**Product**
A brushless AC servo motor of 1.5 kW with a built-in holding brake and absolute encoder, for feed axes on machine tools and automation lines.

**Why**
Machine builders need axes that stay put, and know their position, when power is off. We sell motors as components and have our own winding and assembly lines. 6,000 a year justify tooling.

**Performance**
- 1.5 kW at 2,000 rpm, continuous, in 40 °C air; 3,000 rpm maximum
- 21.6 N m peak torque
- Supply: amplifier on 200 V three-phase
- Brake holds 8.3 N m without power and releases on 24 V DC, 10 % low included; it doesn't stop moving axes
- Encoder: 17 bits a turn, absolute, serial, 5 V with battery back-up
- Shaft takes 980 N radially at its tip and 490 N axially
- Bearings last 15,000 hours at 2,000 rpm with the shaft loads at their limits
- IP65

**Must fit**
- Flange 130 mm square; pilot 110 h7, 3 mm high; four 9 mm holes on a 145 mm circle, for M8 screws put in from behind
- Shaft 24 h6, 50 mm usable, tip 55 mm from the flange face; keyway 8 x 4 x 36 mm; M8 end thread
- Receptacles MS3102A22-23P (power, brake) and MS3102A20-29P (encoder), both on one side

**Size and mass**
- At most 230 mm behind the flange face
- Connectors with caps at most 125 mm from the shaft axis; the other three sides stay within the flange square
- At most 12.5 kg

**Cost**
A mid-priced product: cost matters, but not ahead of life and accuracy.

**Maker**
A motor factory with presses, machining, grinding, winding and balancing, and regular suppliers of castings, forgings, extrusions, mouldings, sintered parts, rubber, springs, circuit boards and plating.

---

Stations are distances from the flange face toward the encoder.

**1. What the shaft must give and take**
- Rated torque is 1,500 W / (2π x 2,000/60) = 7.16 N m. The peak is three times that.
- The hardest mechanical case is 980 N at the tip, 72 mm ahead of the front bearing's middle.
- The length limit matters most, because brake, encoder and motor share one line.

**2. Twelve teeth, eight poles**
- A distributed winding would span a 45° pole, and its end turns would cross. One coil on each of twelve teeth ends 10 mm beyond the stack.
- The stack is 75 mm long with a 77.6 mm bore. Rated torque asks for 7.16 / 0.0388 = 185 N over 18,300 mm² of bore, or 10 kPa. The peak asks for 30 kPa. Surface magnets can give both.
- The magnets measure 76.4 mm over their glass tape, which leaves 0.6 mm of air.
- Cogging repeats every 15°, so the three magnet rows step by 5°.
- I estimate 7.6 N m at 9 A and 22 N m at 27 A.

**3. Filling slots with a 2.6 mm mouth**
- A winding nozzle can't work well through that mouth. Each lamination is therefore a ring parted at every slot, up to a 0.5 mm hinge at the rim.
- The welded stack unrolls into a chain with 12 mm between tips. It is wound, rolled shut and welded.
- Aramid liners fold over the wire and part the phases.

**4. Frame and brackets**
- The frame keeps one cross-section for 115 mm, so it is extruded 6063-T6. Its corner recesses clear the M8 screws.
- One chucking bores the stator seat and both spigot seats, which keeps the rotor central.
- The stack is shrunk in with 0.2 mm of interference.
- The front bracket and brake housing have thick corners, which tend to trap porosity in a pressure die. Both are gravity cast in A356, then turned.
- Four M5 through bolts clamp the three bodies.

**5. Bearings and shaft**
- The radial load puts 980 x 210 / 138 = 1,490 N on the front bearing. A 6205 would last (14.8/1.49)³ million turns, about 8,200 hours. A 6206 reaches about 21,000, but only 9,900 with the axial limit as well, so the front bearing is a 6306, 30 x 72 x 19.
- The 6306 fixes the shaft. A pull goes into the bracket's shoulder, a push into a keeper plate held by three M5 screws.
- The rear 6204 slides against a wave washer of about 140 N, so heat can lengthen the shaft freely.
- The C45 shaft sees 980 x 50 = 49 N m at its 24 mm shoulder, or 36 MPa.

**6. A brake wrapped round the rear bearing**
- With the bearing behind the brake, the motor would grow by 16 mm to 231 mm, 1 mm over the limit. Here the bearing's boss reaches into the brake yoke's bore.
- Six springs of 72 N clamp a lined disc between armature and plate. At the lowest friction, 430 x 0.35 x 2 x 0.038 = 11.4 N m.
- The gap is 0.2 mm. Spacers, armature and lined disc are each ground to 0.01 mm, so it stays within 0.17 to 0.23 mm without adjustment.
- The disc slides on a keyed, sintered hub. The splines' play of 0.14 mm at about 26 mm radius lets the shaft turn 0.3°.

**7. An encoder that ignores the motor's lengths**
- A code disc on the motor shaft would be simpler. But the lengths can add up to 0.8 mm there, and the disc runs 0.4 mm from its mask.
- The encoder therefore has its own spindle on two preloaded 6801 bearings, and an Oldham coupling with 0.8 mm of end play each way.
- The coupling's sprung jaws remove backlash.
- Two dowels locate the board, so any board suits any base.
- I expect the board to run at 90 to 100 °C, so its chips must be 125 °C grades. Its JST GH plug and socket, rated to 85 °C, must be changed for a hotter series.

**8. Leads and sealing**
- Three phase leads and two brake leads leave through one lined slot in the frame, into the connector box. An earth lead joins the frame there.
- Spare turns of lead let the power receptacle be lifted for soldering.
- A six-way harness with a plug joins the encoder receptacle to the board. A cast wall keeps it off the code disc.
- The O-rings have 1.5 mm cord in 1.15 mm of room. Flat gaskets are squeezed from 1.0 to 0.8 mm by metal lands, which also carry the earth. An oil seal closes the shaft.

**Making 6,000 a year**
- Stamped: laminations, keeper, armature, brake plate and brake disc. The three brake pieces are then ground flat.
- Turned: shaft, rotor core, yoke, spacers and encoder spindle. Shaft seats are ground.
- Pressure die-cast in A380: encoder base, encoder cover and connector box. Their walls are thin, with draft.
- Moulded: tooth insulators, coupling insert and grommet. Sintered: brake hub and coupling hubs. Die-cut: gaskets.
- Bought: magnets, bearings, seals, friction linings, brake coil, code disc, optics, receptacles and screws.

**Assembly and service**
1. Wind and varnish the stator, then drop it into the frame at 180 °C.
2. Shrink the core on the shaft, bond and tape the magnets, and balance. Add brake hub and rear bearing.
3. Fix the front bearing in its bracket, press both on by the inner ring, and add circlip and seal.
4. Guide the rotor into the stator.
5. Build the brake with its disc on a centring mandrel, gauge the gap, and screw it into its housing.
6. Energise the brake, slide the housing on, and fit the through bolts.
7. Add coupling, encoder, wired cover and connector box. Test, and store the commutation angle.

For service, the closed encoder comes off after its four base screws, whose heads the cover leaves free. A replacement needs its commutation angle measured again. The brake comes away with its housing, once its two leads are unsoldered at the power receptacle.

**Check against the brief**
- 1.5 kW, peak torque, 3,000 rpm, 200 V supply, 40 °C air: to be tested.
- Brake torque: met by calculation, 11.4 against 8.3 N m. Release at 21.6 V: to be tested; I estimate 800 N of pull against 430 N of springs.
- Encoder: 17 bits aren't shown: a count is 2π x 21 / 131,072 = 0.001 mm at the track, so the detector's interpolation must be tested. Serial link and battery back-up: **missed** so far. Both are wired, but the circuit of controller, line driver and battery switch must still be worked out and its chips chosen; the model's board doesn't have them. Accuracy is to be tested.
- Shaft loads: static strength met, about 37 MPa in bending at the keyway's inner end, against at least 305 MPa of yield; fatigue at the sharp steps and grooves to be tested. The keeper plate is to be tested too: it is 5 mm thick, and its own screws bend it to about 205 MPa, against 355 MPa of yield. At 4 mm it would see about 320 MPa.
- Bearing life: 15,000 hours are met in fatigue, by calculation. With both limits at once, the 6306 has a combined load of 2.04 kN and lasts (29.6/2.04)³ million turns, about 25,000 hours. Grease life must still be worked out at the bearings' temperature.
- IP65: to be tested.
- Mounting, shaft end and receptacles: met. Flange 130 mm, pilot 110 h7 x 3 mm, four 9 mm holes on 145 mm with about 1 mm round the M8 heads; shaft 24 h6 x 50 mm, tip at 55 mm, keyway 8 x 4 x 36 mm, M8 thread; both receptacles on one side.
- Length: met, 215 mm against 230 mm, of which the 6306 and its keeper take 6 mm more than a 6206 would. Connector height: met, 112.6 mm against 125 mm. Other sides: not surely met, as the brake housing is 65 mm from the axis, level with the flange, and the nameplate on the frame 64.95 mm. Housing and frame must both be narrowed by their tolerances and paint.
- Mass: met, 11.4 kg against 12.5 kg.
- Cost: not costed.

Trade-offs and open points:
- The loosest stator fit is 0.15 mm. Aluminium outgrows the stack by 0.0014 mm a degree, so the grip ends near 130 °C. There is no pin and no winding sensor, so only the amplifier limits the load. This stays open: one or the other must be added before release.
- The held shaft can rock by 0.3°. Above 5.7 N m the plate's face slips, and the armature's play on its spacers adds up to 0.2 / 47.5 rad, or 0.24°. The buyer must still be asked whether that is allowed.
- Brake wear can't be adjusted out. I expect release up to a gap of 0.35 mm.

design.py (build123d, millimetres) builds the pieces and their assembly, and ends with product, the parts list, where each made piece names the folder of its shop programs. Its other words: bodies: what moves as one, the first standing still; joins: how the copies of a body hold; joints: a tree, each at 0 in the pose drawn; after: joints that move first; stops: copies that meet at the end of a range; springs: their two ends; cables: drawn only; order: each copy with the way it comes from, and how far; show: about six seconds of the product at work; stands: false if it is held, hung or bolted down; mounted: what a wall, door or bench holds; yearly: how many are made in a year; spec: the ratings, loads, sizes and flows of such a product; drives: what moves each axis; tolerances: datums, sizes and fits that matter, by piece. Part 1 of 3:

FILE: design.py
"""AC servo motor: 130 mm flange, 1.5 kW at 2000 rpm, with spring-applied brake and 17-bit absolute encoder.

Pieces round the shaft are built with Z along it toward the encoder, and X toward the connectors.
A size that ends in _AT is a station: the distance from the flange's face toward the encoder.
"""

from functools import cache
from math import atan2, copysign, cos, degrees, hypot, radians, sin, sqrt, tan

from build123d import *


# ---------------------------------------------------------------- common
STOCK, GRAVITY_STOCK = 0.5, 1  # on cast faces that are machined: pressure die, gravity die
LEAD_IN, REAMING = 0.5, 0.2
SPIGOT_PLAY = 0.03
CORE_FIT, HUB_FIT, PRESS_FIT = 0.05, 0.03, 0.02
STATOR_FIT = 0.2  # shrunk on at 180 C; aluminium outgrows the stack by 0.0014 a degree, so the loosest frame grips up to 130 C
BEARING_FIT = 0.01  # k5 journals: this is their upper limit; all bearings have C3 clearance
CORD, GROOVE_W, GROOVE_DEPTH, GROOVE_LAND = 1.5, 2.5, 1.15, 1.2  # O-rings on all four spigots
GASKET_T, GASKET_GAP = 1.0, 0.8  # thickness free and squeezed
LAND_D, LAND_STOCK, GASKET_HOLE_D = 5.4, 0.3, 5.6  # bare lands reach through the gaskets: they take the screws' force and carry the earth
TAP_DRILL = {3: 2.5, 4: 3.3, 5: 4.2, 8: 6.8}
PITCH = {3: 0.5, 4: 0.7, 5: 0.8, 8: 1.25}
CLEARANCE = {3: 3.4, 4: 4.5, 5: 5.5, 8: 9}

# ---------------------------------------------------------------- flange and front bracket
FLANGE, FLANGE_T, CORNER_D = 130, 12, 165
AXIS_HEIGHT = FLANGE / 2
PILOT_D, PILOT_H = 110, 3  # IEC 60072 style pilot, 110 h7
DISH_D, DISH_AT = 94, -2
MOUNT_CIRCLE, MOUNT_ANGLE = 145, 45  # four holes for M8
FLAT_W, RECESS_R, HORN_R = 83, 11, 1.5  # the body's flats, and the recesses that clear the mounting bolts
COLLAR_PROUD, COLLAR_BLEND = 0.8, 1  # in the recesses the bracket stands a little proud of the frame
BOLT_CIRCLE, BOLT_ANGLE, BOLT_L = 135, 30, 160  # four M5 through bolts
FRAME_AT = 20
SPIGOT_L = 5.5
FRONT_SPIGOT_D, FRONT_ROOM_D, FRONT_FLOOR_AT = 118, 110, 2.5
SEAL_D, SEAL_W, SEAL_STOP_D = 52, 7, 47  # the seal's stop clears the bearing's inner ring
FRONT_BEARING, FRONT_BEARING_AT = (30, 72, 19), 7.5  # 6306
FRONT_BOSS_D, RIB_T, RIB_TOP_AT = 80, 3, 17
KEEPER_CIRCLE, KEEPER_SINK_D, KEEPER_SINK_AT, KEEPER_BOSS_D = 81, 12, 4, 17
KEEPER_D, KEEPER_BORE, KEEPER_T, KEEPER_NIP = 90, 62, 5, 0.3  # its rim stays 3.8 from the coils' front ends, and its screws 2.8
KEEPER_AT = FRONT_BEARING_AT + FRONT_BEARING[2]

# ---------------------------------------------------------------- frame
FRAME_W, FRAME_L = 129.6, 115
FRAME_CORE_D, FRAME_HOLE_D = 116.8, 6  # as extruded
FLUTE_W, FLUTE_DEPTH, FLUTE_R = 3, 2, 0.5
SIDE_FLUTES, TOP_FLUTES = (21, 27), (23.5, 30, 36.5)
HORN_CHAMFER_D, HORN_CHAMFER = 150, 2
SEAM_D, SEAM_W = 137, 0.6  # the front face is relieved outside this circle, which leaves an open seam at the horns
LEAD_SLOT_AT, LEAD_SLOT_L, LEAD_SLOT_W = 123.6, 20, 9
EARTH_AT, EARTH_OFFSET = 87, -6.5
NAMEPLATE_L, NAMEPLATE_W, NAMEPLATE_R, NAMEPLATE_T, NAMEPLATE_AT = 30, 25, 1.5, 0.15, 70

# ---------------------------------------------------------------- stator: a chain of twelve hinged teeth, wound open and rolled shut
STATOR_D, STATOR_BORE, STACK_AT, STACK_L, SHEET_T = 120, 77.6, 44, 75, 0.5
SHEETS = round(STACK_L / SHEET_T)
TEETH, TOOTH_ANGLE, TOOTH_W, SLOT_MOUTH = 12, 15, 11, 2.6
TIP_BACK, YOKE_FACE = 40.5, 52.5  # from the axis
HINGE_T, HINGE_HOLE_D = 0.5, 0.8  # the web at the rim that joins two teeth, and the relief behind it
JOINT_W = 0.01  # the joints are sheared without scrap and their faces touch; drawn this far apart
PEG_RADIUS, PEG_HOLE_D, PEG_D, PEG_L, WELD_GROOVE_D = 55.5, 2.4, 2.2, 1.5, 2
LINER_T, LINER_OVERHANG, FLAP_OVERHANG, FLAP_LAP = 0.25, 2.5, 6, 4  # 2.75 of creepage from wire to iron
BRIDGE_H, BRIDGE_R, CHEEK_T = 3.5, 1, 1.4
INNER_CHEEK, OUTER_CHEEK, POST = (18, 8.5), (25, 10.5), (2.4, 4, 12)
COIL_GAP, COIL_ENDS = 0.6, (7.8, 10)  # from the slot's middle, and beyond the stack

# ---------------------------------------------------------------- rotor: eight poles in three rows
ROTOR_D, CORE_D, CORE_BORE, CORE_DISH_D, CORE_DISH = 76, 68, 32, 54, 6
POLES, MAGNET_ROWS, MAGNET_W, MAGNET_CROWN_R, BOND, TAPE_T = 8, 3, 24, 27, 0.05, 0.2
ROW_L = STACK_L / MAGNET_ROWS
SKEW = 5  # degrees from row to row, a third of the cogging's period

# ---------------------------------------------------------------- brake housing
HOUSING_AT = FRAME_AT + FRAME_L
HOUSING_L, HOUSING_PARTING, PARTING_STEP, HOUSING_DRAFT, SEAT_H = 33, 3, 0.2, 2, 3
HOUSING_ROOM_D, HOUSING_WALL, YOKE_PILOT_L = 114.6, 4, 4
LIGHTENING_D, LIGHTENING_DEPTH = 8, 27
REAR_BEARING, REAR_BEARING_AT = (20, 47, 14), 148  # 6204
REAR_BOSS_D, REAR_STOP_D = 54, 38
# Wave washers with three waves: bore, outside, thickness, fitted height
REAR_WAVE = (38.5, 46.5, 0.6, 1.5)  # 3 high when free; 95 N a mm, so 140 N, and 100 to 160 N over the lengths' bands
SPINDLE_WAVE = (17, 20.5, 0.25, 1)  # 1.7 high when free; 35 N a mm, so 24 N
BRAKE_SCREW_CIRCLE, BRAKE_SCREW_ANGLE, BRAKE_PAD_D = 102, 70, 9

# ---------------------------------------------------------------- brake: 8.3 N m, released by 24 V
YOKE_D, YOKE_BORE, YOKE_L, YOKE_PLAY = 110, 57, 18, 0.06
YOKE_AT = HOUSING_AT + HOUSING_L - HOUSING_WALL - YOKE_L
COIL_POCKET, COIL_POCKET_DEPTH, COIL_SLOT_W, POTTING = (69, 88), 14, 5, 0.1
BRAKE_D, BRAKE_BORE, BRAKE_CIRCLE, SPACER_ANGLE, SPRING_CIRCLE, SPRING_ANGLE = 106, 57, 95, 55, 98, 25
BRAKE_GAP, ARMATURE_T, PLATE_T, DISC_T = 0.2, 4.8, 3.8, 1.8
LINED_T = 5  # over both linings and their glue, ground after bonding; this, the armature and the spacers each hold 0.01, so the gap is 0.17 to 0.23
LINING_T = (LINED_T - DISC_T) / 2 - BOND
DISC_D, LINING_BORE, SPACER_D, SPACER_BORE, SPACER_PLAY = 86, 66, 7, 4.3, 0.2
ARMATURE_AT = YOKE_AT - BRAKE_GAP - ARMATURE_T
DISC_AT = ARMATURE_AT - (LINED_T + DISC_T) / 2
PLATE_AT = ARMATURE_AT - LINED_T - PLATE_T
SPACER_L = BRAKE_GAP + ARMATURE_T + LINED_T
PLATE_SCREW_L = 25  # takes hold while the springs are still free
SPRING_D, SPRING_WIRE, SPRING_COILS, SPRING_FREE, SPRING_L, SPRING_POCKET_D = 6.8, 1.1, 9, 23, 15, 7.2
SPRING_POCKET_DEPTH = SPRING_L - BRAKE_GAP
YOKE_THREADS = {"spacer": (12.5, 15), "housing": (10.5, 13)}  # tapped and drilled depth
PIN_D, PIN_L, PIN_WALL, PIN_PROUD, PIN_PLAY, PIN_RADIUS, PIN_ANGLE = 3, 8, 0.6, 2, 0.2, 50, 115  # ISO 8752; clocks the yoke in the housing
HUB_AT, HUB_L, HUB_BORE = 124, 20, 25
SPLINES, SPLINE_W, SPLINE_ROOT_D, SPLINE_TIP_D, SPLINE_PLAY, SPLINE_BEVEL = 8, 10, 49, 55, 0.07, (4.5, 3.5)  # the disc passes over the rear bearing
KEY_W, KEY_H, KEY_L, KEYWAY_DEPTH, HUB_KEYWAY_DEPTH = 8, 7, 18, 4, 3.3  # DIN 6885 A

# ---------------------------------------------------------------- encoder
BASE_AT = HOUSING_AT + HOUSING_L + SEAT_H
BASE_W, BASE_T, BASE_CORNER_D = 81, 10, 100
BASE_CIRCLE, BASE_SCREW_ANGLE, COVER_SCREW_ANGLE = 90, 40, 55
NOTCH_ANGLE, NOTCH_CIRCLE, NOTCH_W = 48, 93, 5
BASE_PILOT_D, BASE_PILOT_L, BASE_RECESS_DEPTH = 48, 4.7, 5
COUPLING_ROOM_D, BASE_WALL, BASE_RING_D, BASE_RING_L = 40, 3, 74, 4.7
CORING_RADIUS, CORING_ARC, CORING_W, CORING_DEPTH = 39, (24, 42), 4, 7.5  # the corners are cored from the front
SPINDLE_BEARING, SPINDLE_BEARING_AT, SPINDLE_SPACER_L = (12, 21, 5), 182.5, 4  # two 6801
SPINDLE_STOP_D, SPINDLE_BOSS_D, SPINDLE_FLOAT = 17.5, 27, 0.02  # the shoulder between the bearings, the boss, and the rear outer ring's play until it is bonded
SPINDLE_SPACER = (12.1, 14.5)
SPINDLE_COLLAR_AT = SPINDLE_BEARING_AT + 2 * SPINDLE_BEARING[2] + SPINDLE_SPACER_L
SPINDLE_COLLAR_D, SPINDLE_COLLAR_L, SPINDLE_FLANGE_D, SPINDLE_NOSE_D = 14, 1, 22, 12
CODE_DISC_D, CODE_DISC_T, CODE_DISC_AT, TRACK_RADIUS, EMITTER_ANGLE = 50, 1, 200, 21, 90
EMITTER_D, EMITTER_L, EMITTER_FLANGE_D, EMITTER_PITCH = 4.7, 6, 5.4, 2.54  # TO-46
EMITTER_AT, EMITTER_BOSS_D, EMITTER_SLOT_W, EMITTER_SLOT_DEPTH = 191, 10, 4, 4
BOARD_AT, BOARD_D, BOARD_T, BOARD_FLAT = 203, 70.5, 1.6, 28
GUARD_RADIUS, GUARD_T, GUARD_GAP = 27.2, 1.6, 0.6  # a wall between the code disc and the harness, up to the board
DOWEL_D, DOWEL_L, DOWEL_PROUD, DOWEL_PLAY, DOWEL_SLOT_L, DOWEL_ANGLES, DOWEL_HOLE = 3, 8, 2.5, 0.05, 3.6, (135, 270), (6.5, 8)  # ISO 2338, for the board; reamed and drilled depth
DOWEL_SEAT_D = DOWEL_D - PRESS_FIT  # 3 R7, which grips an m6 dowel
POST_CIRCLE, POST_ANGLE, POST_D, POST_THREAD, BOARD_HOLE_D = 61, 60, 6, (7, 9), 3.2
DETECTOR_W, DETECTOR_T, MASK_T = 5, 1, 0.6
SOCKET_SIZE, SOCKET_X, SOCKET_PITCH = (4.05, 10.75, 4.25), 23.5, 1.25  # JST GH, six ways
COUPLING_AT, COUPLING_BORE, COUPLING_HUB_D, COUPLING_HUB_T = 166, 10, 16, 5  # Oldham coupling
LUG_W, LUG_SPAN, INSERT_D, INSERT_WEB = 6, 32, 36, 2
INSERT_PLAY = 0.8  # on each side of the web; the lengths from the front bearing add up to 0.8 at most, half of the room
JAW, JAW_RADIUS, JAW_CREST, JAW_LAND, JAW_NIP = (4.5, 1.4, 5), 13.25, 4.5, 0.6, 0.1  # each jaw springs 0.05 at its flat crest and presses with about 15 N; one core forms each gap, to 0.02
INSERT_COLLAR, INSERT_GATEWAY = (16.5, 19.1), 6.4  # bore and outside, and the opening for the lugs, whose sides back up the jaws
INSERT_AT = COUPLING_AT + COUPLING_HUB_T + INSERT_PLAY
SPINDLE_AT = INSERT_AT + INSERT_WEB + INSERT_PLAY
COVER_AT = BASE_AT + BASE_T
COVER_D, COVER_L, COVER_FLANGE_T, COVER_WALL, COVER_DRAFT = 79.6, 34, 6, 3, 1
COVER_EAR, COVER_NOTCH, COVER_SEAT_L = 29.5, 23, 5  # the flange's corners are cut away round the base's screws
NECK_AT, NECK_D, NECK_FRONT_W, NECK_CLEAR = 196, 31, 35.6, 41.5
PAD_W, PAD_R, PAD_UNDERSIDE, PAD_TOP = 38, 4, 53, 58.5
NECK_BORE_D, NECK_SINK_D, NECK_SINK_DEPTH, PAD_THREAD = 24, 29.2, 4, (7, 9)
NECK_SILL = COVER_SEAT_L + 1  # the passage's front wall slopes up to here, clear of the O-ring's seat
NECK_BLEND = 1.5
NECK_CORING, NECK_CORING_X = (9, 23, 4.5), 48.5  # a pocket in the neck's front

# ---------------------------------------------------------------- shaft
SHAFT_D, SHAFT_TIP_AT, SHAFT_SHOULDER_AT = 24, -55, -5  # 24 h6
OUTPUT_KEYWAY_L, OUTPUT_KEYWAY_AT, END_THREAD = 36, -32, (18, 22)  # DIN 6885 keyway 8 x 4, M8 end thread
SHAFT_COLLAR_D, SHAFT_NECK_D = 37, 30
SHAFT_END_AT = COUPLING_AT + COUPLING_HUB_T
CIRCLIPS = {30: (28.6, 1.5, 3.5), 25: (23.9, 1.2, 3), 20: (19, 1.2, 2.6), 12: (11.5, 1, 1.7)}  # DIN 471: groove, thickness, width
CIRCLIP_PLAY = 0.1

# ---------------------------------------------------------------- connectors
POWER_AT, BOX_H, BOX_WALL, BOX_BOW, BOX_R, BOX_COLUMN_D = 110, 23, 2.5, 1.6, 3.5, 7.5
BOX_FOOT, BOX_TOP = (31.5, 22.4, 43.4), (27.6, 21.4, 42)  # before and behind the receptacle's axis, and width
BOX_HOLE_D = 32.5
BOX_SEAT = FRAME_W / 2 + GASKET_GAP
# MIL-DTL-5015 box receptacles: flange, hole spacing, thread, rear shell, its length, contact, rings of contacts (radius, count)
POWER_SHELL = (41.3, 31.75, 34.9, 31.8, 5, 2.4, ((0, 1), (9, 7)))
SIGNAL_SHELL = (38.1, 29.36, 31.75, 28.6, 4.5, 1.6, ((3.6, 5), (8, 12)))
SHELL_FLANGE_T, SHELL_HOLE_D, SHELL_L, SHELL_NECK_L, CUP_L = 3, 3.2, 18.5, 5, 4
POWER_SEAT = BOX_SEAT + BOX_H + GASKET_GAP
SIGNAL_SEAT = PAD_TOP + GASKET_GAP
CAP_L, CAP_WALL, CAP_DIMPLE = 14, 1.2, (6, 0.3)
POWER_CAP, SIGNAL_CAP = (41, 0.5), (36.5, 3)  # lip, and room over the barrel
GROMMET_WALL, GROMMET_L, GROMMET_LIP = 1, 6, 1.2
LUG_T, LUG_L, LUG_BARREL_H = 0.8, 11, 2.2  # earth lug

# ---------------------------------------------------------------- screws: head, its height and socket; captive washers: outside and thickness
CAP_HEADS = {4: (7, 4, 3), 5: (8.5, 5, 4)}
PAN_HEADS = {3: (5.6, 2.4), 4: (8, 3.1)}
SUNK_HEADS = {4: (8.96, 2.48, 2.5)}
SPRING_WASHERS = {3: (6, 1.3), 4: (8, 0.8), 5: (9.2, 1.2)}
SEAL_WASHERS = {3: (6.4, 1.6), 4: (7.2, 1), 5: (9, 1)}  # on the screws whose holes lead into the motor


def polar(radius, angle):
    return radius * cos(radians(angle)), radius * sin(radians(angle))


def circle_of(diameter, count, start=0):
    """Evenly spaced places on a pitch circle."""
    return [polar(diameter / 2, start + 360 * k / count) for k in range(count)]


def square_of(spacing):
    return [(x * spacing / 2, y * spacing / 2) for x, y in ((1, 1), (-1, 1), (-1, -1), (1, -1))]


def lean(depth, angle):
    """How far a drafted wall moves over its depth."""
    return depth * tan(radians(angle))


def level(z):
    return Plane.XY.offset(z)


def outline(points, plane=Plane.XY):
    """A closed sketch through (u, v) points; a third number rounds that corner."""
    with BuildSketch(plane) as sketch:
        Polygon(*[p[:2] for p in points], align=None)
        for radius in sorted({p[2] for p in points if len(p) == 3}):
            fillet([v for v in sketch.vertices() if any(p[2:] == (radius,) and hypot(v.X - p[0], v.Y - p[1]) < 1e-4 for p in points)], radius)
    return sketch.sketch


def half_section(points):
    """The same through (radius, z) points, for a revolve about Z."""
    return outline(points, Plane.XZ)


def ring_section(bore, outside, length, edge):
    """Half section of a ring that stands on z = 0, with all edges broken."""
    a, b = bore / 2, outside / 2
    return half_section([(a + edge, 0), (b - edge, 0), (b, edge), (b, length - edge), (b - edge, length), (a + edge, length), (a, length - edge), (a, edge)])


def drilled_section(d, depth, thread=None, thread_depth=0):
    """Half section of a blind hole that goes down from z = 0 and ends in the drill's point."""
    mouth = [(thread / 2, 0), (thread / 2, -thread_depth), (d / 2, -thread_depth)] if thread else [(d / 2, 0)]
    return half_section([(0, 0), *mouth, (d / 2, -depth), (0, -depth - lean(d / 2, 31))])


@cache
def tapped_hole(thread, depths):
    with BuildPart() as hole:
        revolve(drilled_section(TAP_DRILL[thread], depths[1], thread, depths[0]), Axis.Z)
    return hole.part


@cache
def reamed_hole(drill, d, depths):
    with BuildPart() as hole:
        revolve(drilled_section(drill, depths[1], d, depths[0]), Axis.Z)
    return hole.part


def spigot_profile(bore, face, length, way):
    """A spigot for that bore, from its root on the face to its chamfered end; way is +1 or -1 along Z."""
    r = (bore - SPIGOT_PLAY) / 2
    return [(r, face), (r, face + way * (length - LEAD_IN)), (r - LEAD_IN, face + way * length)]


def groove_middle(face, way):
    return face + way * (GROOVE_LAND + GROOVE_W / 2)


def groove_section(bore, face, way):
    """The O-ring groove in such a spigot."""
    z, r = groove_middle(face, way), bore / 2
    return half_section([(r - GROOVE_DEPTH, z - GROOVE_W / 2), (r + 1, z - GROOVE_W / 2), (r + 1, z + GROOVE_W / 2), (r - GROOVE_DEPTH, z + GROOVE_W / 2)])


def body_outline(width, z=0, horn=HORN_R, proud=0.0):
    """The body's cross: four flats, with a recess at each corner."""
    with BuildSketch(level(z)) as sketch:
        Rectangle(width, width)
        with GridLocations(FLAT_W + 2 * proud + width / 2, FLAT_W + 2 * proud + width / 2, 2, 2):
            RectangleRounded(width / 2, width / 2, RECESS_R - proud, mode=Mode.SUBTRACT)
        if horn:
            fillet([v for v in sketch.vertices() if max(abs(v.X), abs(v.Y)) > width / 2 - 0.01], horn)
    return sketch.sketch


# ================================================================ front bracket
FRONT_BOSS_AT = KEEPER_AT - KEEPER_NIP
FLANGE_FACE_PROFILE = [(CORNER_D / 2 + 1, 0), (PILOT_D / 2, 0), (PILOT_D / 2, LEAD_IN - PILOT_H), (PILOT_D / 2 - LEAD_IN, -PILOT_H), (DISH_D / 2 - 2, -PILOT_H)]
SEAL_BORE_PROFILE = [(DISH_D / 2, -PILOT_H), (DISH_D / 2, DISH_AT), (SEAL_D / 2 + LEAD_IN, DISH_AT), (SEAL_D / 2, DISH_AT + LEAD_IN), (SEAL_D / 2, DISH_AT + SEAL_W), (SEAL_STOP_D / 2 - 1, DISH_AT + SEAL_W)]
FRONT_SEAT_PROFILE = [(CORNER_D / 2, FRAME_AT), *spigot_profile(FRONT_SPIGOT_D, FRAME_AT, SPIGOT_L, 1), (FRONT_ROOM_D / 2 - 1, FRAME_AT + SPIGOT_L)]
FRONT_BORE_PROFILE = [((KEEPER_CIRCLE + KEEPER_BOSS_D) / 2 + 1, FRONT_BOSS_AT), (FRONT_BEARING[1] / 2 + LEAD_IN, FRONT_BOSS_AT), (FRONT_BEARING[1] / 2, FRONT_BOSS_AT - LEAD_IN),
                      (FRONT_BEARING[1] / 2, FRONT_BEARING_AT), (SEAL_STOP_D / 2, FRONT_BEARING_AT), (SEAL_STOP_D / 2, DISH_AT + SEAL_W - 1)]
KEEPER_SCREWS = circle_of(KEEPER_CIRCLE, 3)
MOUNT_HOLES = circle_of(MOUNT_CIRCLE, 4, MOUNT_ANGLE)
BOLTS = circle_of(BOLT_CIRCLE, 4, BOLT_ANGLE)
SPARE_BOLTS = circle_of(BOLT_CIRCLE, 4, 90 - BOLT_ANGLE)


@cache
def front_bracket_casting():
    """For a gravity die, as the flange is solid. Parted at the back of the flange; the rear die forms the ribbed room round the bearing boss."""
    rim_top, boss_top = FRAME_AT + SPIGOT_L + GRAVITY_STOCK, FRONT_BOSS_AT + GRAVITY_STOCK
    rim, room, boss, seat = FRONT_SPIGOT_D / 2 + GRAVITY_STOCK, FRONT_ROOM_D / 2, FRONT_BOSS_D / 2, FRONT_BEARING[1] / 2 - GRAVITY_STOCK
    pilot, seal, stop = PILOT_D / 2 + GRAVITY_STOCK, SEAL_D / 2 - GRAVITY_STOCK, SEAL_STOP_D / 2 - GRAVITY_STOCK
    with BuildPart() as casting:
        with BuildSketch(level(FLANGE_T)) as flange:
            Rectangle(FLANGE, FLANGE)
            Circle(CORNER_D / 2, mode=Mode.INTERSECT)
            fillet(flange.vertices(), 3)
        extrude(amount=-FLANGE_T - GRAVITY_STOCK, taper=1)
        extrude(body_outline(FLANGE, FLANGE_T, proud=COLLAR_PROUD), FRAME_AT + GRAVITY_STOCK - FLANGE_T, taper=1.5)
        with BuildPart():
            extrude(body_outline(FLANGE - 2 * HORN_R, FLANGE_T, proud=COLLAR_PROUD + COLLAR_BLEND), COLLAR_BLEND, taper=45)
        revolve(half_section([(0, -PILOT_H - GRAVITY_STOCK), (pilot - 0.1, -PILOT_H - GRAVITY_STOCK), (pilot, 0), (rim + 0.1, FRAME_AT), (rim - 0.1, rim_top), (room - 1, rim_top), (room - 1, boss_top), (0, boss_top)]), Axis.Z)
        with BuildPart(mode=Mode.SUBTRACT) as pocket:
            revolve(half_section([(boss, boss_top), (boss + 0.7, FRONT_FLOOR_AT), (room - 0.7, FRONT_FLOOR_AT), (room, boss_top)]), Axis.Z)
            with BuildSketch(level(FRONT_FLOOR_AT - 1)):
                with Locations(KEEPER_SCREWS):
                    Circle(KEEPER_BOSS_D / 2)
            extrude(amount=boss_top - FRONT_FLOOR_AT + 1, taper=3, mode=Mode.SUBTRACT)
            with BuildSketch(level(FRONT_FLOOR_AT - 1)):
                with PolarLocations((boss + room) / 2, 6):
                    Rectangle(room - boss + 4, RIB_T + 1)
            extrude(amount=RIB_TOP_AT - FRONT_FLOOR_AT + 1, taper=2, mode=Mode.SUBTRACT)
            fillet(pocket.edges().group_by(Axis.Z)[0], 2)
        revolve(half_section([(0, -PILOT_H - GRAVITY_STOCK), (DISH_D / 2 - GRAVITY_STOCK, -PILOT_H - GRAVITY_STOCK), (DISH_D / 2 - GRAVITY_STOCK - 0.1, DISH_AT - GRAVITY_STOCK), (seal + 0.2, DISH_AT - GRAVITY_STOCK), (seal - 0.2, DISH_AT + SEAL_W - GRAVITY_STOCK),
                              (stop - 0.1, DISH_AT + SEAL_W - GRAVITY_STOCK), (stop + 0.1, FRONT_BEARING_AT + GRAVITY_STOCK), (seat - 0.3, FRONT_BEARING_AT + GRAVITY_STOCK), (seat + 0.2, boss_top), (0, boss_top)]), Axis.Z, mode=Mode.SUBTRACT)
        with BuildSketch(level(-PILOT_H)):
            with Locations(KEEPER_SCREWS):
                Circle(KEEPER_SINK_D / 2 - GRAVITY_STOCK)
        extrude(amount=PILOT_H + KEEPER_SINK_AT - GRAVITY_STOCK, taper=3, mode=Mode.SUBTRACT)
        with BuildSketch(level(FLANGE_T)):
            with Locations(MOUNT_HOLES):
                Circle(CLEARANCE[8] / 2 - GRAVITY_STOCK)
        extrude(amount=-FLANGE_T - GRAVITY_STOCK, taper=2, mode=Mode.SUBTRACT)
    return casting.part


def make_front_bracket():
    behind, before = KEEPER_AT + 2, -PILOT_H - 2
    with BuildPart() as bracket:
        add(front_bracket_casting())
        revolve(half_section([*FLANGE_FACE_PROFILE[:-1], *SEAL_BORE_PROFILE, (0, DISH_AT + SEAL_W), (0, before), (CORNER_D / 2 + 1, before)]), Axis.Z, mode=Mode.SUBTRACT)
        revolve(half_section([*FRONT_SEAT_PROFILE, *FRONT_BORE_PROFILE, (0, FRONT_BORE_PROFILE[-1][1]), (0, behind), (CORNER_D / 2, behind)]), Axis.Z, mode=Mode.SUBTRACT)
        revolve(groove_section(FRONT_SPIGOT_D, FRAME_AT, 1), Axis.Z, mode=Mode.SUBTRACT)
        with Locations(MOUNT_HOLES):
            Hole(CLEARANCE[8] / 2)
        with Locations(BOLTS):
            Hole(5 / 2)
        with Locations(level(DISH_AT)), Locations(KEEPER_SCREWS):
            Hole(CLEARANCE[5] / 2)
            Cylinder(KEEPER_SINK_D / 2, KEEPER_SINK_AT - DISH_AT, align=(Align.CENTER, Align.CENTER, Align.MIN), mode=Mode.SUBTRACT)
    return bracket.part


def make_bearing_keeper():
    """Bears on the front bearing's outer ring alone and clamps it; its screws are tightened to 2.5 N m"""
    with BuildPart() as keeper:
        with BuildSketch():
            Circle(KEEPER_D / 2)
            Circle(KEEPER_BORE / 2, mode=Mode.SUBTRACT)
        extrude(amount=KEEPER_T)
        with Locations(KEEPER_SCREWS):
            Hole(5 / 2)
    return keeper.part


# ================================================================ frame
FRAME_BORE_PROFILE = [(STATOR_D / 2 + LEAD_IN, FRAME_L), (STATOR_D / 2, FRAME_L - 2 * LEAD_IN), (STATOR_D / 2, STACK_AT - FRAME_AT), (FRONT_SPIGOT_D / 2, STACK_AT - FRAME_AT),
                      (FRONT_SPIGOT_D / 2, 2 * LEAD_IN), (FRONT_SPIGOT_D / 2 + LEAD_IN, 0)]
BOX_SCREWS = [(POWER_AT - FRAME_AT + z, y) for z, y in square_of(POWER_SHELL[1])]  # along and across the frame
EARTH_SCREW = (EARTH_AT - FRAME_AT, EARTH_OFFSET)


def frame_outline():
    """The extrusion's outside as (x, y, corner radius), counter-clockwise."""
    face, flat, points = FRAME_W / 2, FLAT_W / 2, []
    for quarter, flutes in enumerate((TOP_FLUTES, SIDE_FLUTES) * 2):
        side = [(face, -flat, HORN_R)]
        for y in sorted(s * f for f in flutes for s in (-1, 1)):
            a, b, floor = y - FLUTE_W / 2, y + FLUTE_W / 2, face - FLUTE_DEPTH
            side += [(face, a, FLUTE_R), (floor, a, FLUTE_R), (floor, b, FLUTE_R), (face, b, FLUTE_R)]
        side += [(face, flat, HORN_R), (flat, flat, RECESS_R)]
        for _ in range(quarter):
            side = [(-y, x, r) for x, y, r in side]
        points += side
    return points


def make_frame():
    horn = HORN_CHAMFER_D / 2
    with BuildPart() as frame:
        extrude(outline(frame_outline()), FRAME_L)
        with Locations(BOLTS + SPARE_BOLTS):
            Hole(FRAME_HOLE_D / 2)
        revolve(half_section([(0, FRAME_L), *FRAME_BORE_PROFILE, (0, 0)]), Axis.Z, mode=Mode.SUBTRACT)
        for z, way in ((0, 1), (FRAME_L, -1)):
            revolve(half_section([(horn, z), (horn + HORN_CHAMFER, z), (horn + HORN_CHAMFER, z + way * HORN_CHAMFER)]), Axis.Z, mode=Mode.SUBTRACT)
        with BuildSketch():
            Circle(horn + HORN_CHAMFER)
            Circle(SEAM_D / 2, mode=Mode.SUBTRACT)
        extrude(amount=SEAM_W, mode=Mode.SUBTRACT)
        with BuildSketch(Plane.YZ.offset(FRAME_W / 2)):
            with Locations((0, LEAD_SLOT_AT - FRAME_AT)):
                SlotOverall(LEAD_SLOT_L, LEAD_SLOT_W)
            with Locations([(y, z) for z, y in BOX_SCREWS]):
                Circle(3 / 2)
            with Locations(EARTH_SCREW[::-1]):
                Circle(4 / 2)
        extrude(amount=-FRAME_W / 4, mode=Mode.SUBTRACT)
    return frame.part


def make_nameplate():
    with BuildPart() as plate:
        with BuildSketch():
            RectangleRounded(NAMEPLATE_L, NAMEPLATE_W, NAMEPLATE_R)
        extrude(amount=NAMEPLATE_T)
    return plate.part


# ================================================================ stator
HALF_PITCH = 180 / TEETH
STACK_D = STATOR_D + STATOR_FIT
SLOT_FLOOR = YOKE_FACE / cos(radians(HALF_PITCH))
HINGE_CIRCLE = STACK_D - 2 * HINGE_T - HINGE_HOLE_D


def slot_outline():
    """The slot that lies on X: from its mouth, which runs on into the bore, behind a tooth's tip and along the tooth to the middle of its floor, and back."""
    c, s = cos(radians(HALF_PITCH)), sin(radians(HALF_PITCH))
    flank, mouth = TOOTH_W / 2, SLOT_MOUTH / 2
    side = [(STATOR_BORE / 2 - 2, -mouth), ((TIP_BACK - mouth * s) / c, -mouth), *[(x * c + flank * s, flank * c - x * s) for x in (TIP_BACK, YOKE_FACE)], (SLOT_FLOOR, 0)]
    return side + [(x, -y) for x, y in side[-2::-1]]


def make_stator_lamination():
    """Twelve teeth, parted at each slot's floor up to a hinge at the rim; the joint on X is cut right through.
    The stack unrolls there into a straight chain, with 12 mm between the tips and 4 mm between full coils for the winder's nozzle."""
    with BuildPart() as lamination:
        with BuildSketch():
            Circle(STACK_D / 2)
            Circle(STATOR_BORE / 2, mode=Mode.SUBTRACT)
            with PolarLocations(0, TEETH):
                Polygon(*slot_outline(), align=None, mode=Mode.SUBTRACT)
            with PolarLocations(PEG_RADIUS, TEETH, TOOTH_ANGLE):
                Circle(PEG_HOLE_D / 2, mode=Mode.SUBTRACT)
            with PolarLocations(STATOR_D / 2, TEETH, TOOTH_ANGLE):
                Circle(WELD_GROOVE_D / 2, mode=Mode.SUBTRACT)
            with PolarLocations(HINGE_CIRCLE / 2, TEETH):
                Rectangle(HINGE_CIRCLE / 2 - YOKE_FACE, JOINT_W, align=(Align.MAX, Align.CENTER), mode=Mode.SUBTRACT)
                Circle(HINGE_HOLE_D / 2, mode=Mode.SUBTRACT)
            with Locations((STATOR_D / 2, 0)):
                Circle(WELD_GROOVE_D / 2, mode=Mode.SUBTRACT)
        extrude(amount=SHEET_T)
    return lamination.part


def coil_side(x, layers=0):
    """The point at x on a coil's outer side, or on so many layers of paper over it; the tooth lies along X."""
    return x, lean(x, HALF_PITCH) - (COIL_GAP - layers * LINER_T) / cos(radians(HALF_PITCH))


def make_slot_liner():
    """Aramid paper round one side of a coil; the origin is that of the coil. After winding, its two flaps are folded over the wire, one on the other, and taped:
    they shut the slot's mouth and part the phases, and run on between the end turns."""
    tip, yoke, flank = TIP_BACK + LINER_T, YOKE_FACE - LINER_T, TOOTH_W / 2 + LINER_T
    lap = [(tip + yoke + way * FLAP_LAP) / 2 for way in (-1, 1)]
    channel = [coil_side(TIP_BACK, 1), (TIP_BACK, TOOTH_W / 2), (YOKE_FACE, TOOTH_W / 2), coil_side(YOKE_FACE, 2), coil_side(yoke, 2), (yoke, flank), (tip, flank), coil_side(tip, 1)]
    flaps = [coil_side(tip), coil_side(yoke), coil_side(yoke, 2), coil_side(lap[0], 2), coil_side(lap[0], 1), coil_side(tip, 1)]
    with BuildPart() as liner:
        extrude(outline(channel), STACK_L / 2 + LINER_OVERHANG, both=True)
        extrude(outline(flaps), STACK_L / 2 + FLAP_OVERHANG, both=True)
        extrude(outline([coil_side(lap[1]), coil_side(yoke), coil_side(yoke, 1), coil_side(lap[1], 1)]), STACK_L, both=True, mode=Mode.SUBTRACT)
    return liner.part


def make_tooth_insulator():
    """Stands on the end of a tooth, with its peg at the origin and X outward: a cored bridge for the wire, two cheeks and a post to tie the leads to."""
    tip, yoke = TIP_BACK - PEG_RADIUS, YOKE_FACE - PEG_RADIUS
    with BuildPart() as insulator:
        for x, way, (width, height), radius in ((tip, -1, INNER_CHEEK, 5), (yoke, 1, OUTER_CHEEK, 3)):
            half, slope = width / 2, lean(height, 1)
            with BuildPart(mode=Mode.ADD):
                extrude(outline([(x, 0), (x + way * CHEEK_T, 0), (x + way * (CHEEK_T - slope), height), (x + way * slope, height)], Plane.XZ), half, both=True)
                extrude(outline([(-half, 0), (half, 0), (half - slope, height, radius), (slope - half, height, radius)], Plane.YZ), PEG_RADIUS, both=True, mode=Mode.INTERSECT)
        half = TOOTH_W / 2
        extrude(outline([(-half, 0), (half, 0), (half, BRIDGE_H, BRIDGE_R), (-half, BRIDGE_H, BRIDGE_R)], Plane.YZ.offset(tip - CHEEK_T / 2)), yoke - tip + CHEEK_T, dir=(1, 0, 0))
        with BuildSketch():
            with Locations((yoke + CHEEK_T / 2, 0)):
                Rectangle(PEG_D / 2 - yoke, TOOTH_W, align=(Align.MIN, Align.CENTER))
        extrude(amount=CHEEK_T, taper=1)
        with BuildSketch():
            with Locations((yoke + CHEEK_T / 2, 0)):
                Rectangle(POST[0], POST[1], align=(Align.MIN, Align.CENTER))
        extrude(amount=POST[2], taper=1)
        with BuildSketch():
            Circle(PEG_D / 2)
        extrude(amount=-PEG_L, taper=1)
        with BuildSketch():
            with Locations(((tip + yoke) / 2, 0)), GridLocations((yoke - tip + CHEEK_T) / 2, 0, 2, 1):
                RectangleRounded((yoke - tip - CHEEK_T) / 2, TOOTH_W - 2 * CHEEK_T, 0.5)
        extrude(amount=BRIDGE_H - CHEEK_T, taper=1, mode=Mode.SUBTRACT)
    return insulator.part


def make_stator_coil():
    """Twenty turns, two wires in hand, laid in layers round one tooth of the open chain (56% copper). The tooth lies along X; the origin is on the motor's axis, at the middle of the stack."""
    inner, outer = TIP_BACK + LINER_T, YOKE_FACE - LINER_T
    with BuildPart() as coil:
        for x, end in zip((inner, outer), COIL_ENDS):
            with BuildSketch(Plane.YZ.offset(x)):
                RectangleRounded(2 * coil_side(x)[1], STACK_L + 2 * end, end - LINER_OVERHANG)
        loft(ruled=True)
        with BuildSketch(Plane.YZ.offset(inner)):
            RectangleRounded(TOOTH_W + 2 * LINER_T, STACK_L + 2 * BRIDGE_H, BRIDGE_R)
        extrude(amount=outer - inner, mode=Mode.SUBTRACT)
    return coil.part


# ================================================================ rotor
CORE_AT = STACK_AT + CORE_DISH
REAR_CLIP_AT = REAR_BEARING_AT + REAR_BEARING[2]
# Shaft, from the output end: diameter, and the station at which that step ends.
SHAFT_STEPS = [(SHAFT_D, SHAFT_SHOULDER_AT), (FRONT_BEARING[0] + BEARING_FIT, KEEPER_AT), (SHAFT_COLLAR_D, CORE_AT), (CORE_BORE + CORE_FIT, STACK_AT + STACK_L - CORE_DISH),
               (SHAFT_NECK_D, HUB_AT), (HUB_BORE + HUB_FIT, REAR_BEARING_AT), (REAR_BEARING[0] + BEARING_FIT, COUPLING_AT), (COUPLING_BORE + PRESS_FIT, SHAFT_END_AT)]
# Circlip grooves: the clip's size, and the station of the groove's front flank.
SHAFT_GROOVES = [(FRONT_BEARING[0], FRONT_BEARING_AT - CIRCLIPS[30][1] - CIRCLIP_PLAY), (HUB_BORE, HUB_AT + HUB_L), (REAR_BEARING[0], REAR_CLIP_AT)]
# Keyways: side (+1 toward the connectors), the shaft's diameter there, the middle's station, length.
SHAFT_KEYWAYS = [(-1, SHAFT_D, OUTPUT_KEYWAY_AT, OUTPUT_KEYWAY_L), (-1, HUB_BORE, HUB_AT + HUB_L / 2, KEY_L)]
CENTRE_D, CENTRE_DEPTH = 4, 3.46  # 60 degree centre in the rear end


def stepped_profile(steps, start):
    """(radius, z) along a stepped shaft, with a lead-in on each outside corner."""
    points = []
    for k, (d, end) in enumerate(steps):
        r = d / 2
        rises = k == 0 or d > steps[k - 1][0] + 2 * LEAD_IN
        falls = k == len(steps) - 1 or d > steps[k + 1][0] + 2 * LEAD_IN
        points += [(r - LEAD_IN, start), (r, start + LEAD_IN)] if rises else [(r, start)]
        points += [(r, end - LEAD_IN), (r - LEAD_IN, end)] if falls else [(r, end)]
        start = end
    return points


def circlip_groove(size, z):
    groove, thickness, _ = CIRCLIPS[size]
    return half_section([(groove / 2, z), (size / 2 + 1, z), (size / 2 + 1, z + thickness + CIRCLIP_PLAY), (groove / 2, z + thickness + CIRCLIP_PLAY)])


def make_shaft():
    """The origin lies in the flange's face."""
    with BuildPart() as shaft:
        revolve(half_section([(0, SHAFT_TIP_AT), *stepped_profile(SHAFT_STEPS, SHAFT_TIP_AT), (CENTRE_D / 2, SHAFT_END_AT), (0, SHAFT_END_AT - CENTRE_DEPTH)]), Axis.Z)
        for size, z in SHAFT_GROOVES:
            revolve(circlip_groove(size, z), Axis.Z, mode=Mode.SUBTRACT)
        for side, d, z, length in SHAFT_KEYWAYS:
            with BuildSketch(Plane.YZ.offset(side * (d / 2 - KEYWAY_DEPTH))):
                with Locations((0, z)):
                    SlotOverall(length, KEY_W, rotation=90)
            extrude(amount=side * d / 2, mode=Mode.SUBTRACT)
        with Locations(Location((0, 0, SHAFT_TIP_AT), (180, 0, 0))):
            add(tapped_hole(8, END_THREAD), mode=Mode.SUBTRACT)
    return shaft.part


CORE_DISH_PROFILE = [(CORE_DISH_D / 2 + LEAD_IN, 0), (CORE_DISH_D / 2, LEAD_IN), (CORE_DISH_D / 2, CORE_DISH), (CORE_BORE / 2 + LEAD_IN, CORE_DISH), (CORE_BORE / 2, CORE_DISH + LEAD_IN)]


def make_rotor_core():
    """A steel drum, dished at both ends"""
    front = [(CORE_D / 2, LEAD_IN), (CORE_D / 2 - LEAD_IN, 0), *CORE_DISH_PROFILE]
    with BuildPart() as core:
        revolve(half_section(front + [(r, STACK_L - z) for r, z in front[::-1]]), Axis.Z)
    return core.part


def make_magnet():
    """A crowned arc on X, for a sinusoidal field. The rotor is magnetised when built, north and south in turn"""
    with BuildPart() as magnet:
        with BuildSketch():
            with Locations((ROTOR_D / 2 - MAGNET_CROWN_R, 0)):
                Circle(MAGNET_CROWN_R)
            Circle(CORE_D / 2 + BOND, mode=Mode.SUBTRACT)
            Rectangle(ROTOR_D, MAGNET_W, align=(Align.MIN, Align.CENTER), mode=Mode.INTERSECT)
        extrude(amount=ROW_L)
    return magnet.part


def make_rotor_tape():
    """Glass tape round one row, taut from crown to crown"""
    with BuildPart() as tape:
        with BuildSketch():
            RegularPolygon(ROTOR_D / 2 - MAGNET_CROWN_R, POLES)
            offset(amount=MAGNET_CROWN_R + TAPE_T)
            with BuildSketch(mode=Mode.SUBTRACT):
                RegularPolygon(ROTOR_D / 2 - MAGNET_CROWN_R, POLES)
                offset(amount=MAGNET_CROWN_R)
        extrude(amount=ROW_L)
    return tape.part


# ================================================================ brake housing; its origin lies in the face that meets the frame
SEAT_TOP = HOUSING_L + SEAT_H
YOKE_SEAT = HOUSING_L - HOUSING_WALL
REAR_BOSS_TOP = REAR_BEARING_AT - HOUSING_AT - LEAD_IN
WAVE_SEAT = REAR_CLIP_AT + REAR_WAVE[3] - HOUSING_AT
YOKE_LAND_D = 92
HOUSING_SPIGOT_PROFILE = [(CORNER_D / 2, 0), *spigot_profile(STATOR_D, 0, SPIGOT_L, -1), (HOUSING_ROOM_D / 2 - 1, -SPIGOT_L)]
YOKE_SEAT_PROFILE = [(YOKE_D / 2 + 2 * LEAD_IN, YOKE_SEAT - YOKE_PILOT_L - 2 * LEAD_IN), (YOKE_D / 2, YOKE_SEAT - YOKE_PILOT_L), (YOKE_D / 2, YOKE_SEAT), (YOKE_LAND_D / 2 - 1.5, YOKE_SEAT)]
REAR_BORE_PROFILE = [(REAR_BOSS_D / 2 + 1, REAR_BOSS_TOP), (REAR_BEARING[1] / 2 + LEAD_IN, REAR_BOSS_TOP), (REAR_BEARING[1] / 2, REAR_BOSS_TOP + LEAD_IN), (REAR_BEARING[1] / 2, WAVE_SEAT),
                     (REAR_STOP_D / 2, WAVE_SEAT), (REAR_STOP_D / 2, SEAT_TOP - BASE_RECESS_DEPTH + 1)]
ENCODER_SEAT_PROFILE = [((BRAKE_SCREW_CIRCLE + BRAKE_PAD_D) / 2 + 1, SEAT_TOP), (BASE_PILOT_D / 2 + LEAD_IN, SEAT_TOP), (BASE_PILOT_D / 2, SEAT_TOP - 2 * LEAD_IN),
                        (BASE_PILOT_D / 2, SEAT_TOP - BASE_RECESS_DEPTH), (REAR_STOP_D / 2 - 1, SEAT_TOP - BASE_RECESS_DEPTH)]
BRAKE_SCREWS = circle_of(BRAKE_SCREW_CIRCLE, 4, BRAKE_SCREW_ANGLE)
BASE_SCREWS = circle_of(BASE_CIRCLE, 4, BASE_SCREW_ANGLE)
YOKE_PIN, PIN_SOCKET = polar(PIN_RADIUS, PIN_ANGLE), PIN_PROUD + 0.5


def housing_room():
    """Half section of the cored room: round the bearing boss, with a land and a step for the yoke."""
    mouth, room, step, boss, seat = -SPIGOT_L - GRAVITY_STOCK, HOUSING_ROOM_D / 2, YOKE_D / 2 - GRAVITY_STOCK, REAR_BOSS_D / 2, REAR_BEARING[1] / 2 - GRAVITY_STOCK
    floor, land, stop, top = YOKE_SEAT + 1, YOKE_SEAT - GRAVITY_STOCK, REAR_STOP_D / 2 - GRAVITY_STOCK, REAR_BOSS_TOP - GRAVITY_STOCK
    pilot, recess = YOKE_SEAT - YOKE_PILOT_L - LEAD_IN, SEAT_TOP - BASE_RECESS_DEPTH + GRAVITY_STOCK
    return half_section([(0, mouth), (room, mouth), (room - 0.9, pilot - 1.5), (step + 0.1, pilot), (step - 0.1, land), (YOKE_LAND_D / 2, land), (YOKE_LAND_D / 2 - 1.5, floor), (boss + 0.7, floor, 1),
                         (boss, top), (seat + 0.2, top), (seat - 0.3, WAVE_SEAT - GRAVITY_STOCK), (stop + 0.1, WAVE_SEAT - GRAVITY_STOCK), (stop - 0.1, recess), (0, recess)])


@cache
def brake_housing_casting():
    """For a gravity die, parted 3 mm behind the frame."""
    rim, recess, floor = STATOR_D / 2 + GRAVITY_STOCK, BASE_PILOT_D / 2 - GRAVITY_STOCK, SEAT_TOP - BASE_RECESS_DEPTH + GRAVITY_STOCK
    with BuildPart() as casting:
        extrude(body_outline(FLANGE, HOUSING_PARTING, horn=0), HOUSING_L - HOUSING_PARTING, taper=HOUSING_DRAFT)
        horns = [e for e in casting.edges() if abs(e.tangent_at().Z) > 0.9 and max(abs(e.center().X), abs(e.center().Y)) > FLANGE / 2 - 2]
        fillet(horns, HORN_R)
        fillet(casting.edges().group_by(Axis.Z)[-1], 1)
        extrude(body_outline(FLANGE - 2 * PARTING_STEP, HOUSING_PARTING, proud=-PARTING_STEP), -HOUSING_PARTING - GRAVITY_STOCK, taper=1)
        with BuildSketch(level(-GRAVITY_STOCK)):
            Circle(rim + 0.1)
        extrude(amount=-SPIGOT_L, taper=2)
        with BuildSketch(level(HOUSING_L)):
            Rectangle(BASE_W, BASE_W)
            Circle(BASE_CORNER_D / 2, mode=Mode.INTERSECT)
        extrude(amount=SEAT_H + GRAVITY_STOCK, taper=3)
        with BuildSketch(level(HOUSING_L)):
            with Locations(BRAKE_SCREWS):
                Circle(BRAKE_PAD_D / 2)
        extrude(amount=SEAT_H + GRAVITY_STOCK, taper=3)
        revolve(housing_room(), Axis.Z, mode=Mode.SUBTRACT)
        revolve(half_section([(0, floor), (recess - 0.2, floor), (recess + 0.1, SEAT_TOP + GRAVITY_STOCK), (0, SEAT_TOP + GRAVITY_STOCK)]), Axis.Z, mode=Mode.SUBTRACT)
        with BuildSketch(level(-GRAVITY_STOCK)):
            with Locations(BOLTS + SPARE_BOLTS):
                Circle(LIGHTENING_D / 2)
        extrude(amount=LIGHTENING_DEPTH + GRAVITY_STOCK, taper=2, mode=Mode.SUBTRACT)
    return casting.part

def make_brake_housing():
    before, behind = -SPIGOT_L - 2, SEAT_TOP + 2
    with BuildPart() as housing:
        add(brake_housing_casting())
        revolve(half_section([*HOUSING_SPIGOT_PROFILE, *YOKE_SEAT_PROFILE, (YOKE_SEAT_PROFILE[-1][0], REAR_BOSS_TOP), *REAR_BORE_PROFILE, (0, REAR_BORE_PROFILE[-1][1]), (0, before), (CORNER_D / 2, before)]), Axis.Z, mode=Mode.SUBTRACT)
        revolve(half_section([*ENCODER_SEAT_PROFILE, (0, ENCODER_SEAT_PROFILE[-1][1]), (0, behind), (ENCODER_SEAT_PROFILE[0][0], behind)]), Axis.Z, mode=Mode.SUBTRACT)
        revolve(groove_section(STATOR_D, 0, -1), Axis.Z, mode=Mode.SUBTRACT)
        with Locations(level(SEAT_TOP)):
            with Locations(BOLTS):
                Hole(CLEARANCE[5] / 2, SEAT_TOP - LIGHTENING_DEPTH)
            with Locations(BRAKE_SCREWS):
                Hole(CLEARANCE[4] / 2, SEAT_TOP - YOKE_SEAT)
            with Locations(BASE_SCREWS):
                Hole(4 / 2, SEAT_TOP - YOKE_SEAT)
        with BuildSketch(level(YOKE_SEAT)):
            with Locations(YOKE_PIN):
                Circle((PIN_D + PIN_PLAY) / 2)
        extrude(amount=PIN_SOCKET, mode=Mode.SUBTRACT)
    return housing.part


# ================================================================ brake
SPACERS = circle_of(BRAKE_CIRCLE, 3, SPACER_ANGLE)
SPRINGS = circle_of(SPRING_CIRCLE, 6, SPRING_ANGLE)


def make_brake_yoke():
    """The pole faces lie on z = 0; the slot on X lets the coil's leads out."""
    with BuildPart() as yoke:
        revolve(ring_section(YOKE_BORE, YOKE_D - YOKE_PLAY, YOKE_L, LEAD_IN), Axis.Z)
        with BuildSketch():
            Circle(COIL_POCKET[1] / 2)
            with Locations((YOKE_D / 2, 0)):
                Rectangle(YOKE_D - COIL_POCKET[0], COIL_SLOT_W)
            Circle(COIL_POCKET[0] / 2, mode=Mode.SUBTRACT)
        extrude(amount=COIL_POCKET_DEPTH, mode=Mode.SUBTRACT)
        with BuildSketch():
            with Locations(SPRINGS):
                Circle(SPRING_POCKET_D / 2)
        extrude(amount=SPRING_POCKET_DEPTH, mode=Mode.SUBTRACT)
        with Locations(SPACERS):
            add(tapped_hole(4, YOKE_THREADS["spacer"]), rotation=(180, 0, 0), mode=Mode.SUBTRACT)
        with Locations(level(YOKE_L)), Locations(BRAKE_SCREWS):
            add(tapped_hole(4, YOKE_THREADS["housing"]), mode=Mode.SUBTRACT)
        with Locations(level(YOKE_L)), Locations(YOKE_PIN):
            Hole(PIN_D / 2, PIN_L - PIN_PROUD)
    return yoke.part


def make_brake_coil():
    """710 turns, potted in the yoke just under its pole faces."""
    with BuildPart() as coil:
        revolve(ring_section(COIL_POCKET[0] + 2 * POTTING, COIL_POCKET[1] - 2 * POTTING, COIL_POCKET_DEPTH - 1, 0.8), Axis.Z)
    return coil.part


def make_brake_armature():
    """Three notches slide on the spacers, which take its torque."""
    with BuildPart() as armature:
        with BuildSketch():
            Circle(BRAKE_D / 2)
            Circle(BRAKE_BORE / 2, mode=Mode.SUBTRACT)
            with PolarLocations(BRAKE_D / 2, 3, SPACER_ANGLE):
                SlotCenterToCenter(BRAKE_D - BRAKE_CIRCLE, SPACER_D + SPACER_PLAY, mode=Mode.SUBTRACT)
        extrude(amount=ARMATURE_T)
    return armature.part


def make_brake_plate():
    with BuildPart() as plate:
        with BuildSketch():
            Circle(BRAKE_D / 2)
            Circle(BRAKE_BORE / 2, mode=Mode.SUBTRACT)
        extrude(amount=PLATE_T)
        with Locations(Location((0, 0, 0), (180, 0, 0))), Locations([(x, -y) for x, y in SPACERS]):
            CounterSinkHole(CLEARANCE[4] / 2, SUNK_HEADS[4][0] / 2, counter_sink_angle=90)
    return plate.part


def spline_outline(play=0.0):
    """Straight-sided splines as (x, y, corner radius); play widens them for the disc."""
    half, root, tip = SPLINE_W / 2 + play, SPLINE_ROOT_D / 2 + 2 * play, SPLINE_TIP_D / 2 + 2 * play
    tooth = [(sqrt(root**2 - half**2), -half), (tip, -half), (tip, half), (sqrt(root**2 - half**2), half)]
    turns = [polar(1, 360 * k / SPLINES) for k in range(SPLINES)]
    return [(x * c - y * s, x * s + y * c, 1) for c, s in turns for x, y in tooth]


def make_brake_disc():
    with BuildPart() as disc:
        with BuildSketch():
            Circle(DISC_D / 2)
        extrude(amount=DISC_T)
        extrude(outline(spline_outline(SPLINE_PLAY)), DISC_T, mode=Mode.SUBTRACT)
    return disc.part


def make_brake_lining():
    """As ground on the disc."""
    with BuildPart() as lining:
        with BuildSketch():
            Circle(DISC_D / 2)
            Circle(LINING_BORE / 2, mode=Mode.SUBTRACT)
        extrude(amount=LINING_T)
    return lining.part


def hub_bore(d):
    """The hub's bore with its keyway, on -X."""
    with BuildSketch() as sketch:
        Circle(d / 2)
        RectangleRounded(HUB_BORE / 2 + HUB_KEYWAY_DEPTH, KEY_W + 0.02, 0.3, align=(Align.MAX, Align.CENTER))
    return sketch.sketch


def make_brake_hub():
    """Pressed on and keyed. The splines' rear ends are bevelled down to their roots, to find and centre the disc."""
    tip, (across, along) = SPLINE_TIP_D / 2 + 0.5, SPLINE_BEVEL
    with BuildPart() as hub:
        extrude(outline(spline_outline()), HUB_L)
        extrude(hub_bore(HUB_BORE), HUB_L, mode=Mode.SUBTRACT)
        revolve(half_section([(tip - across, HUB_L), (tip, HUB_L), (tip, HUB_L - along)]), Axis.Z, mode=Mode.SUBTRACT)
        for z, way in ((0, 1), (HUB_L, -1)):
            revolve(half_section([(0, z), (HUB_BORE / 2 + LEAD_IN, z), (HUB_BORE / 2, z + way * LEAD_IN), (0, z + way * LEAD_IN)]), Axis.Z, mode=Mode.SUBTRACT)
    return hub.part


def make_brake_spacer():
    with BuildPart() as spacer:
        revolve(ring_section(SPACER_BORE, SPACER_D, SPACER_L, 0.2), Axis.Z)
    return spacer.part


def make_brake_spring():
    with BuildPart() as spring:
        with BuildSketch():
            Circle(SPRING_D / 2)
            Circle(SPRING_D / 2 - SPRING_WIRE, mode=Mode.SUBTRACT)
        extrude(amount=SPRING_L)
    return spring.part


# ================================================================ encoder coupling
def coupling_hub_outline(lug=LUG_W):
    """A disc with two lugs along X."""
    with BuildSketch() as sketch:
        Circle(COUPLING_HUB_D / 2)
        RectangleRounded(LUG_SPAN, lug, 1)
        fillet([v for v in sketch.vertices() if abs(v.X) < COUPLING_HUB_D / 2 and abs(abs(v.Y) - lug / 2) < 0.01], 1)
    return sketch.sketch


def make_coupling_hub():
    with BuildPart() as hub:
        extrude(coupling_hub_outline(), COUPLING_HUB_T)
        Hole(COUPLING_BORE / 2)
    return hub.part


INSERT_FACES = (Plane(origin=(0, 0, 0), x_dir=(1, 0, 0), z_dir=(0, 0, -1)), Plane(origin=(0, 0, INSERT_WEB), x_dir=(0, 1, 0), z_dir=(0, 0, 1)))


def jaw_gaps(face, height=JAW_CREST):
    """The sections between two pairs of jaws, along their crests."""
    with BuildSketch(face.offset(height)) as sketch:
        with GridLocations(2 * JAW_RADIUS, 0, 2, 1):
            Rectangle(JAW[0], LUG_W - JAW_NIP)
    return sketch.sketch


def jaw_windows(face):
    """From the crests back through the web; the mould's far half forms them."""
    with BuildPart() as windows:
        extrude(jaw_gaps(face), -JAW_LAND)
        extrude(jaw_gaps(face, JAW_CREST - JAW_LAND), JAW_LAND - JAW_CREST - INSERT_WEB, taper=-3)
    return windows.part


def make_coupling_insert():
    """Sprung jaws on the front face nip the motor's lugs along X, those on the rear face the encoder's along Y, so there is no backlash.
    A collar on each face, as high as the jaws, centres the insert on the hub; lugs that miss its openings land on it and keep the encoder off its seat."""
    length, thick, high = JAW
    with BuildPart() as insert:
        with BuildSketch():
            Circle(INSERT_D / 2)
            Circle(COUPLING_BORE / 2, mode=Mode.SUBTRACT)
        extrude(amount=INSERT_WEB)
        for face in INSERT_FACES:
            with BuildSketch(face):
                with GridLocations(2 * JAW_RADIUS, 0, 2, 1):
                    Rectangle(length, LUG_W + 2 * thick)
            extrude(amount=high, taper=1)
            extrude(jaw_gaps(face), high - JAW_CREST, taper=-35, mode=Mode.SUBTRACT)
            add(jaw_windows(face), mode=Mode.SUBTRACT)
            with BuildSketch(face):
                Circle(INSERT_COLLAR[1] / 2)
                Circle(INSERT_COLLAR[0] / 2, mode=Mode.SUBTRACT)
                Rectangle(INSERT_D, INSERT_GATEWAY, mode=Mode.SUBTRACT)
            extrude(amount=high, taper=1)
    return insert.part


# ================================================================ encoder base; its origin lies in the face that meets the brake housing
SHOULDER_FRONT = SPINDLE_BEARING_AT + SPINDLE_BEARING[2] - BASE_AT
SHOULDER_REAR = SHOULDER_FRONT + SPINDLE_SPACER_L - SPINDLE_WAVE[3]
SPINDLE_BOSS_TOP = SPINDLE_COLLAR_AT - BASE_AT
POST_TOP = BOARD_AT - BASE_AT
BASE_FRONT_PROFILE = [(BASE_CORNER_D / 2 + 1, 0), *spigot_profile(BASE_PILOT_D, 0, BASE_PILOT_L, -1), (COUPLING_ROOM_D / 2 - 1, -BASE_PILOT_L)]
BASE_REAR_PROFILE = [(BASE_CORNER_D / 2 + 1, BASE_T), *spigot_profile(BASE_RING_D, BASE_T, BASE_RING_L, 1)]
# The front bearing lies against the shoulder, so metal keeps the disc from the mask; the rear one floats on the wave washer until its retaining compound has cured.
FIXED_SEAT_D, FLOATING_SEAT_D = SPINDLE_BEARING[1] + SPIGOT_PLAY, SPINDLE_BEARING[1] + SPINDLE_FLOAT
FLOATING_SEAT_PROFILE = [(FLOATING_SEAT_D / 2 + LEAD_IN, SPINDLE_BOSS_TOP), (FLOATING_SEAT_D / 2, SPINDLE_BOSS_TOP - LEAD_IN), (FLOATING_SEAT_D / 2, SHOULDER_REAR),
                         (SPINDLE_STOP_D / 2, SHOULDER_REAR), (SPINDLE_STOP_D / 2, SHOULDER_FRONT - 1)]
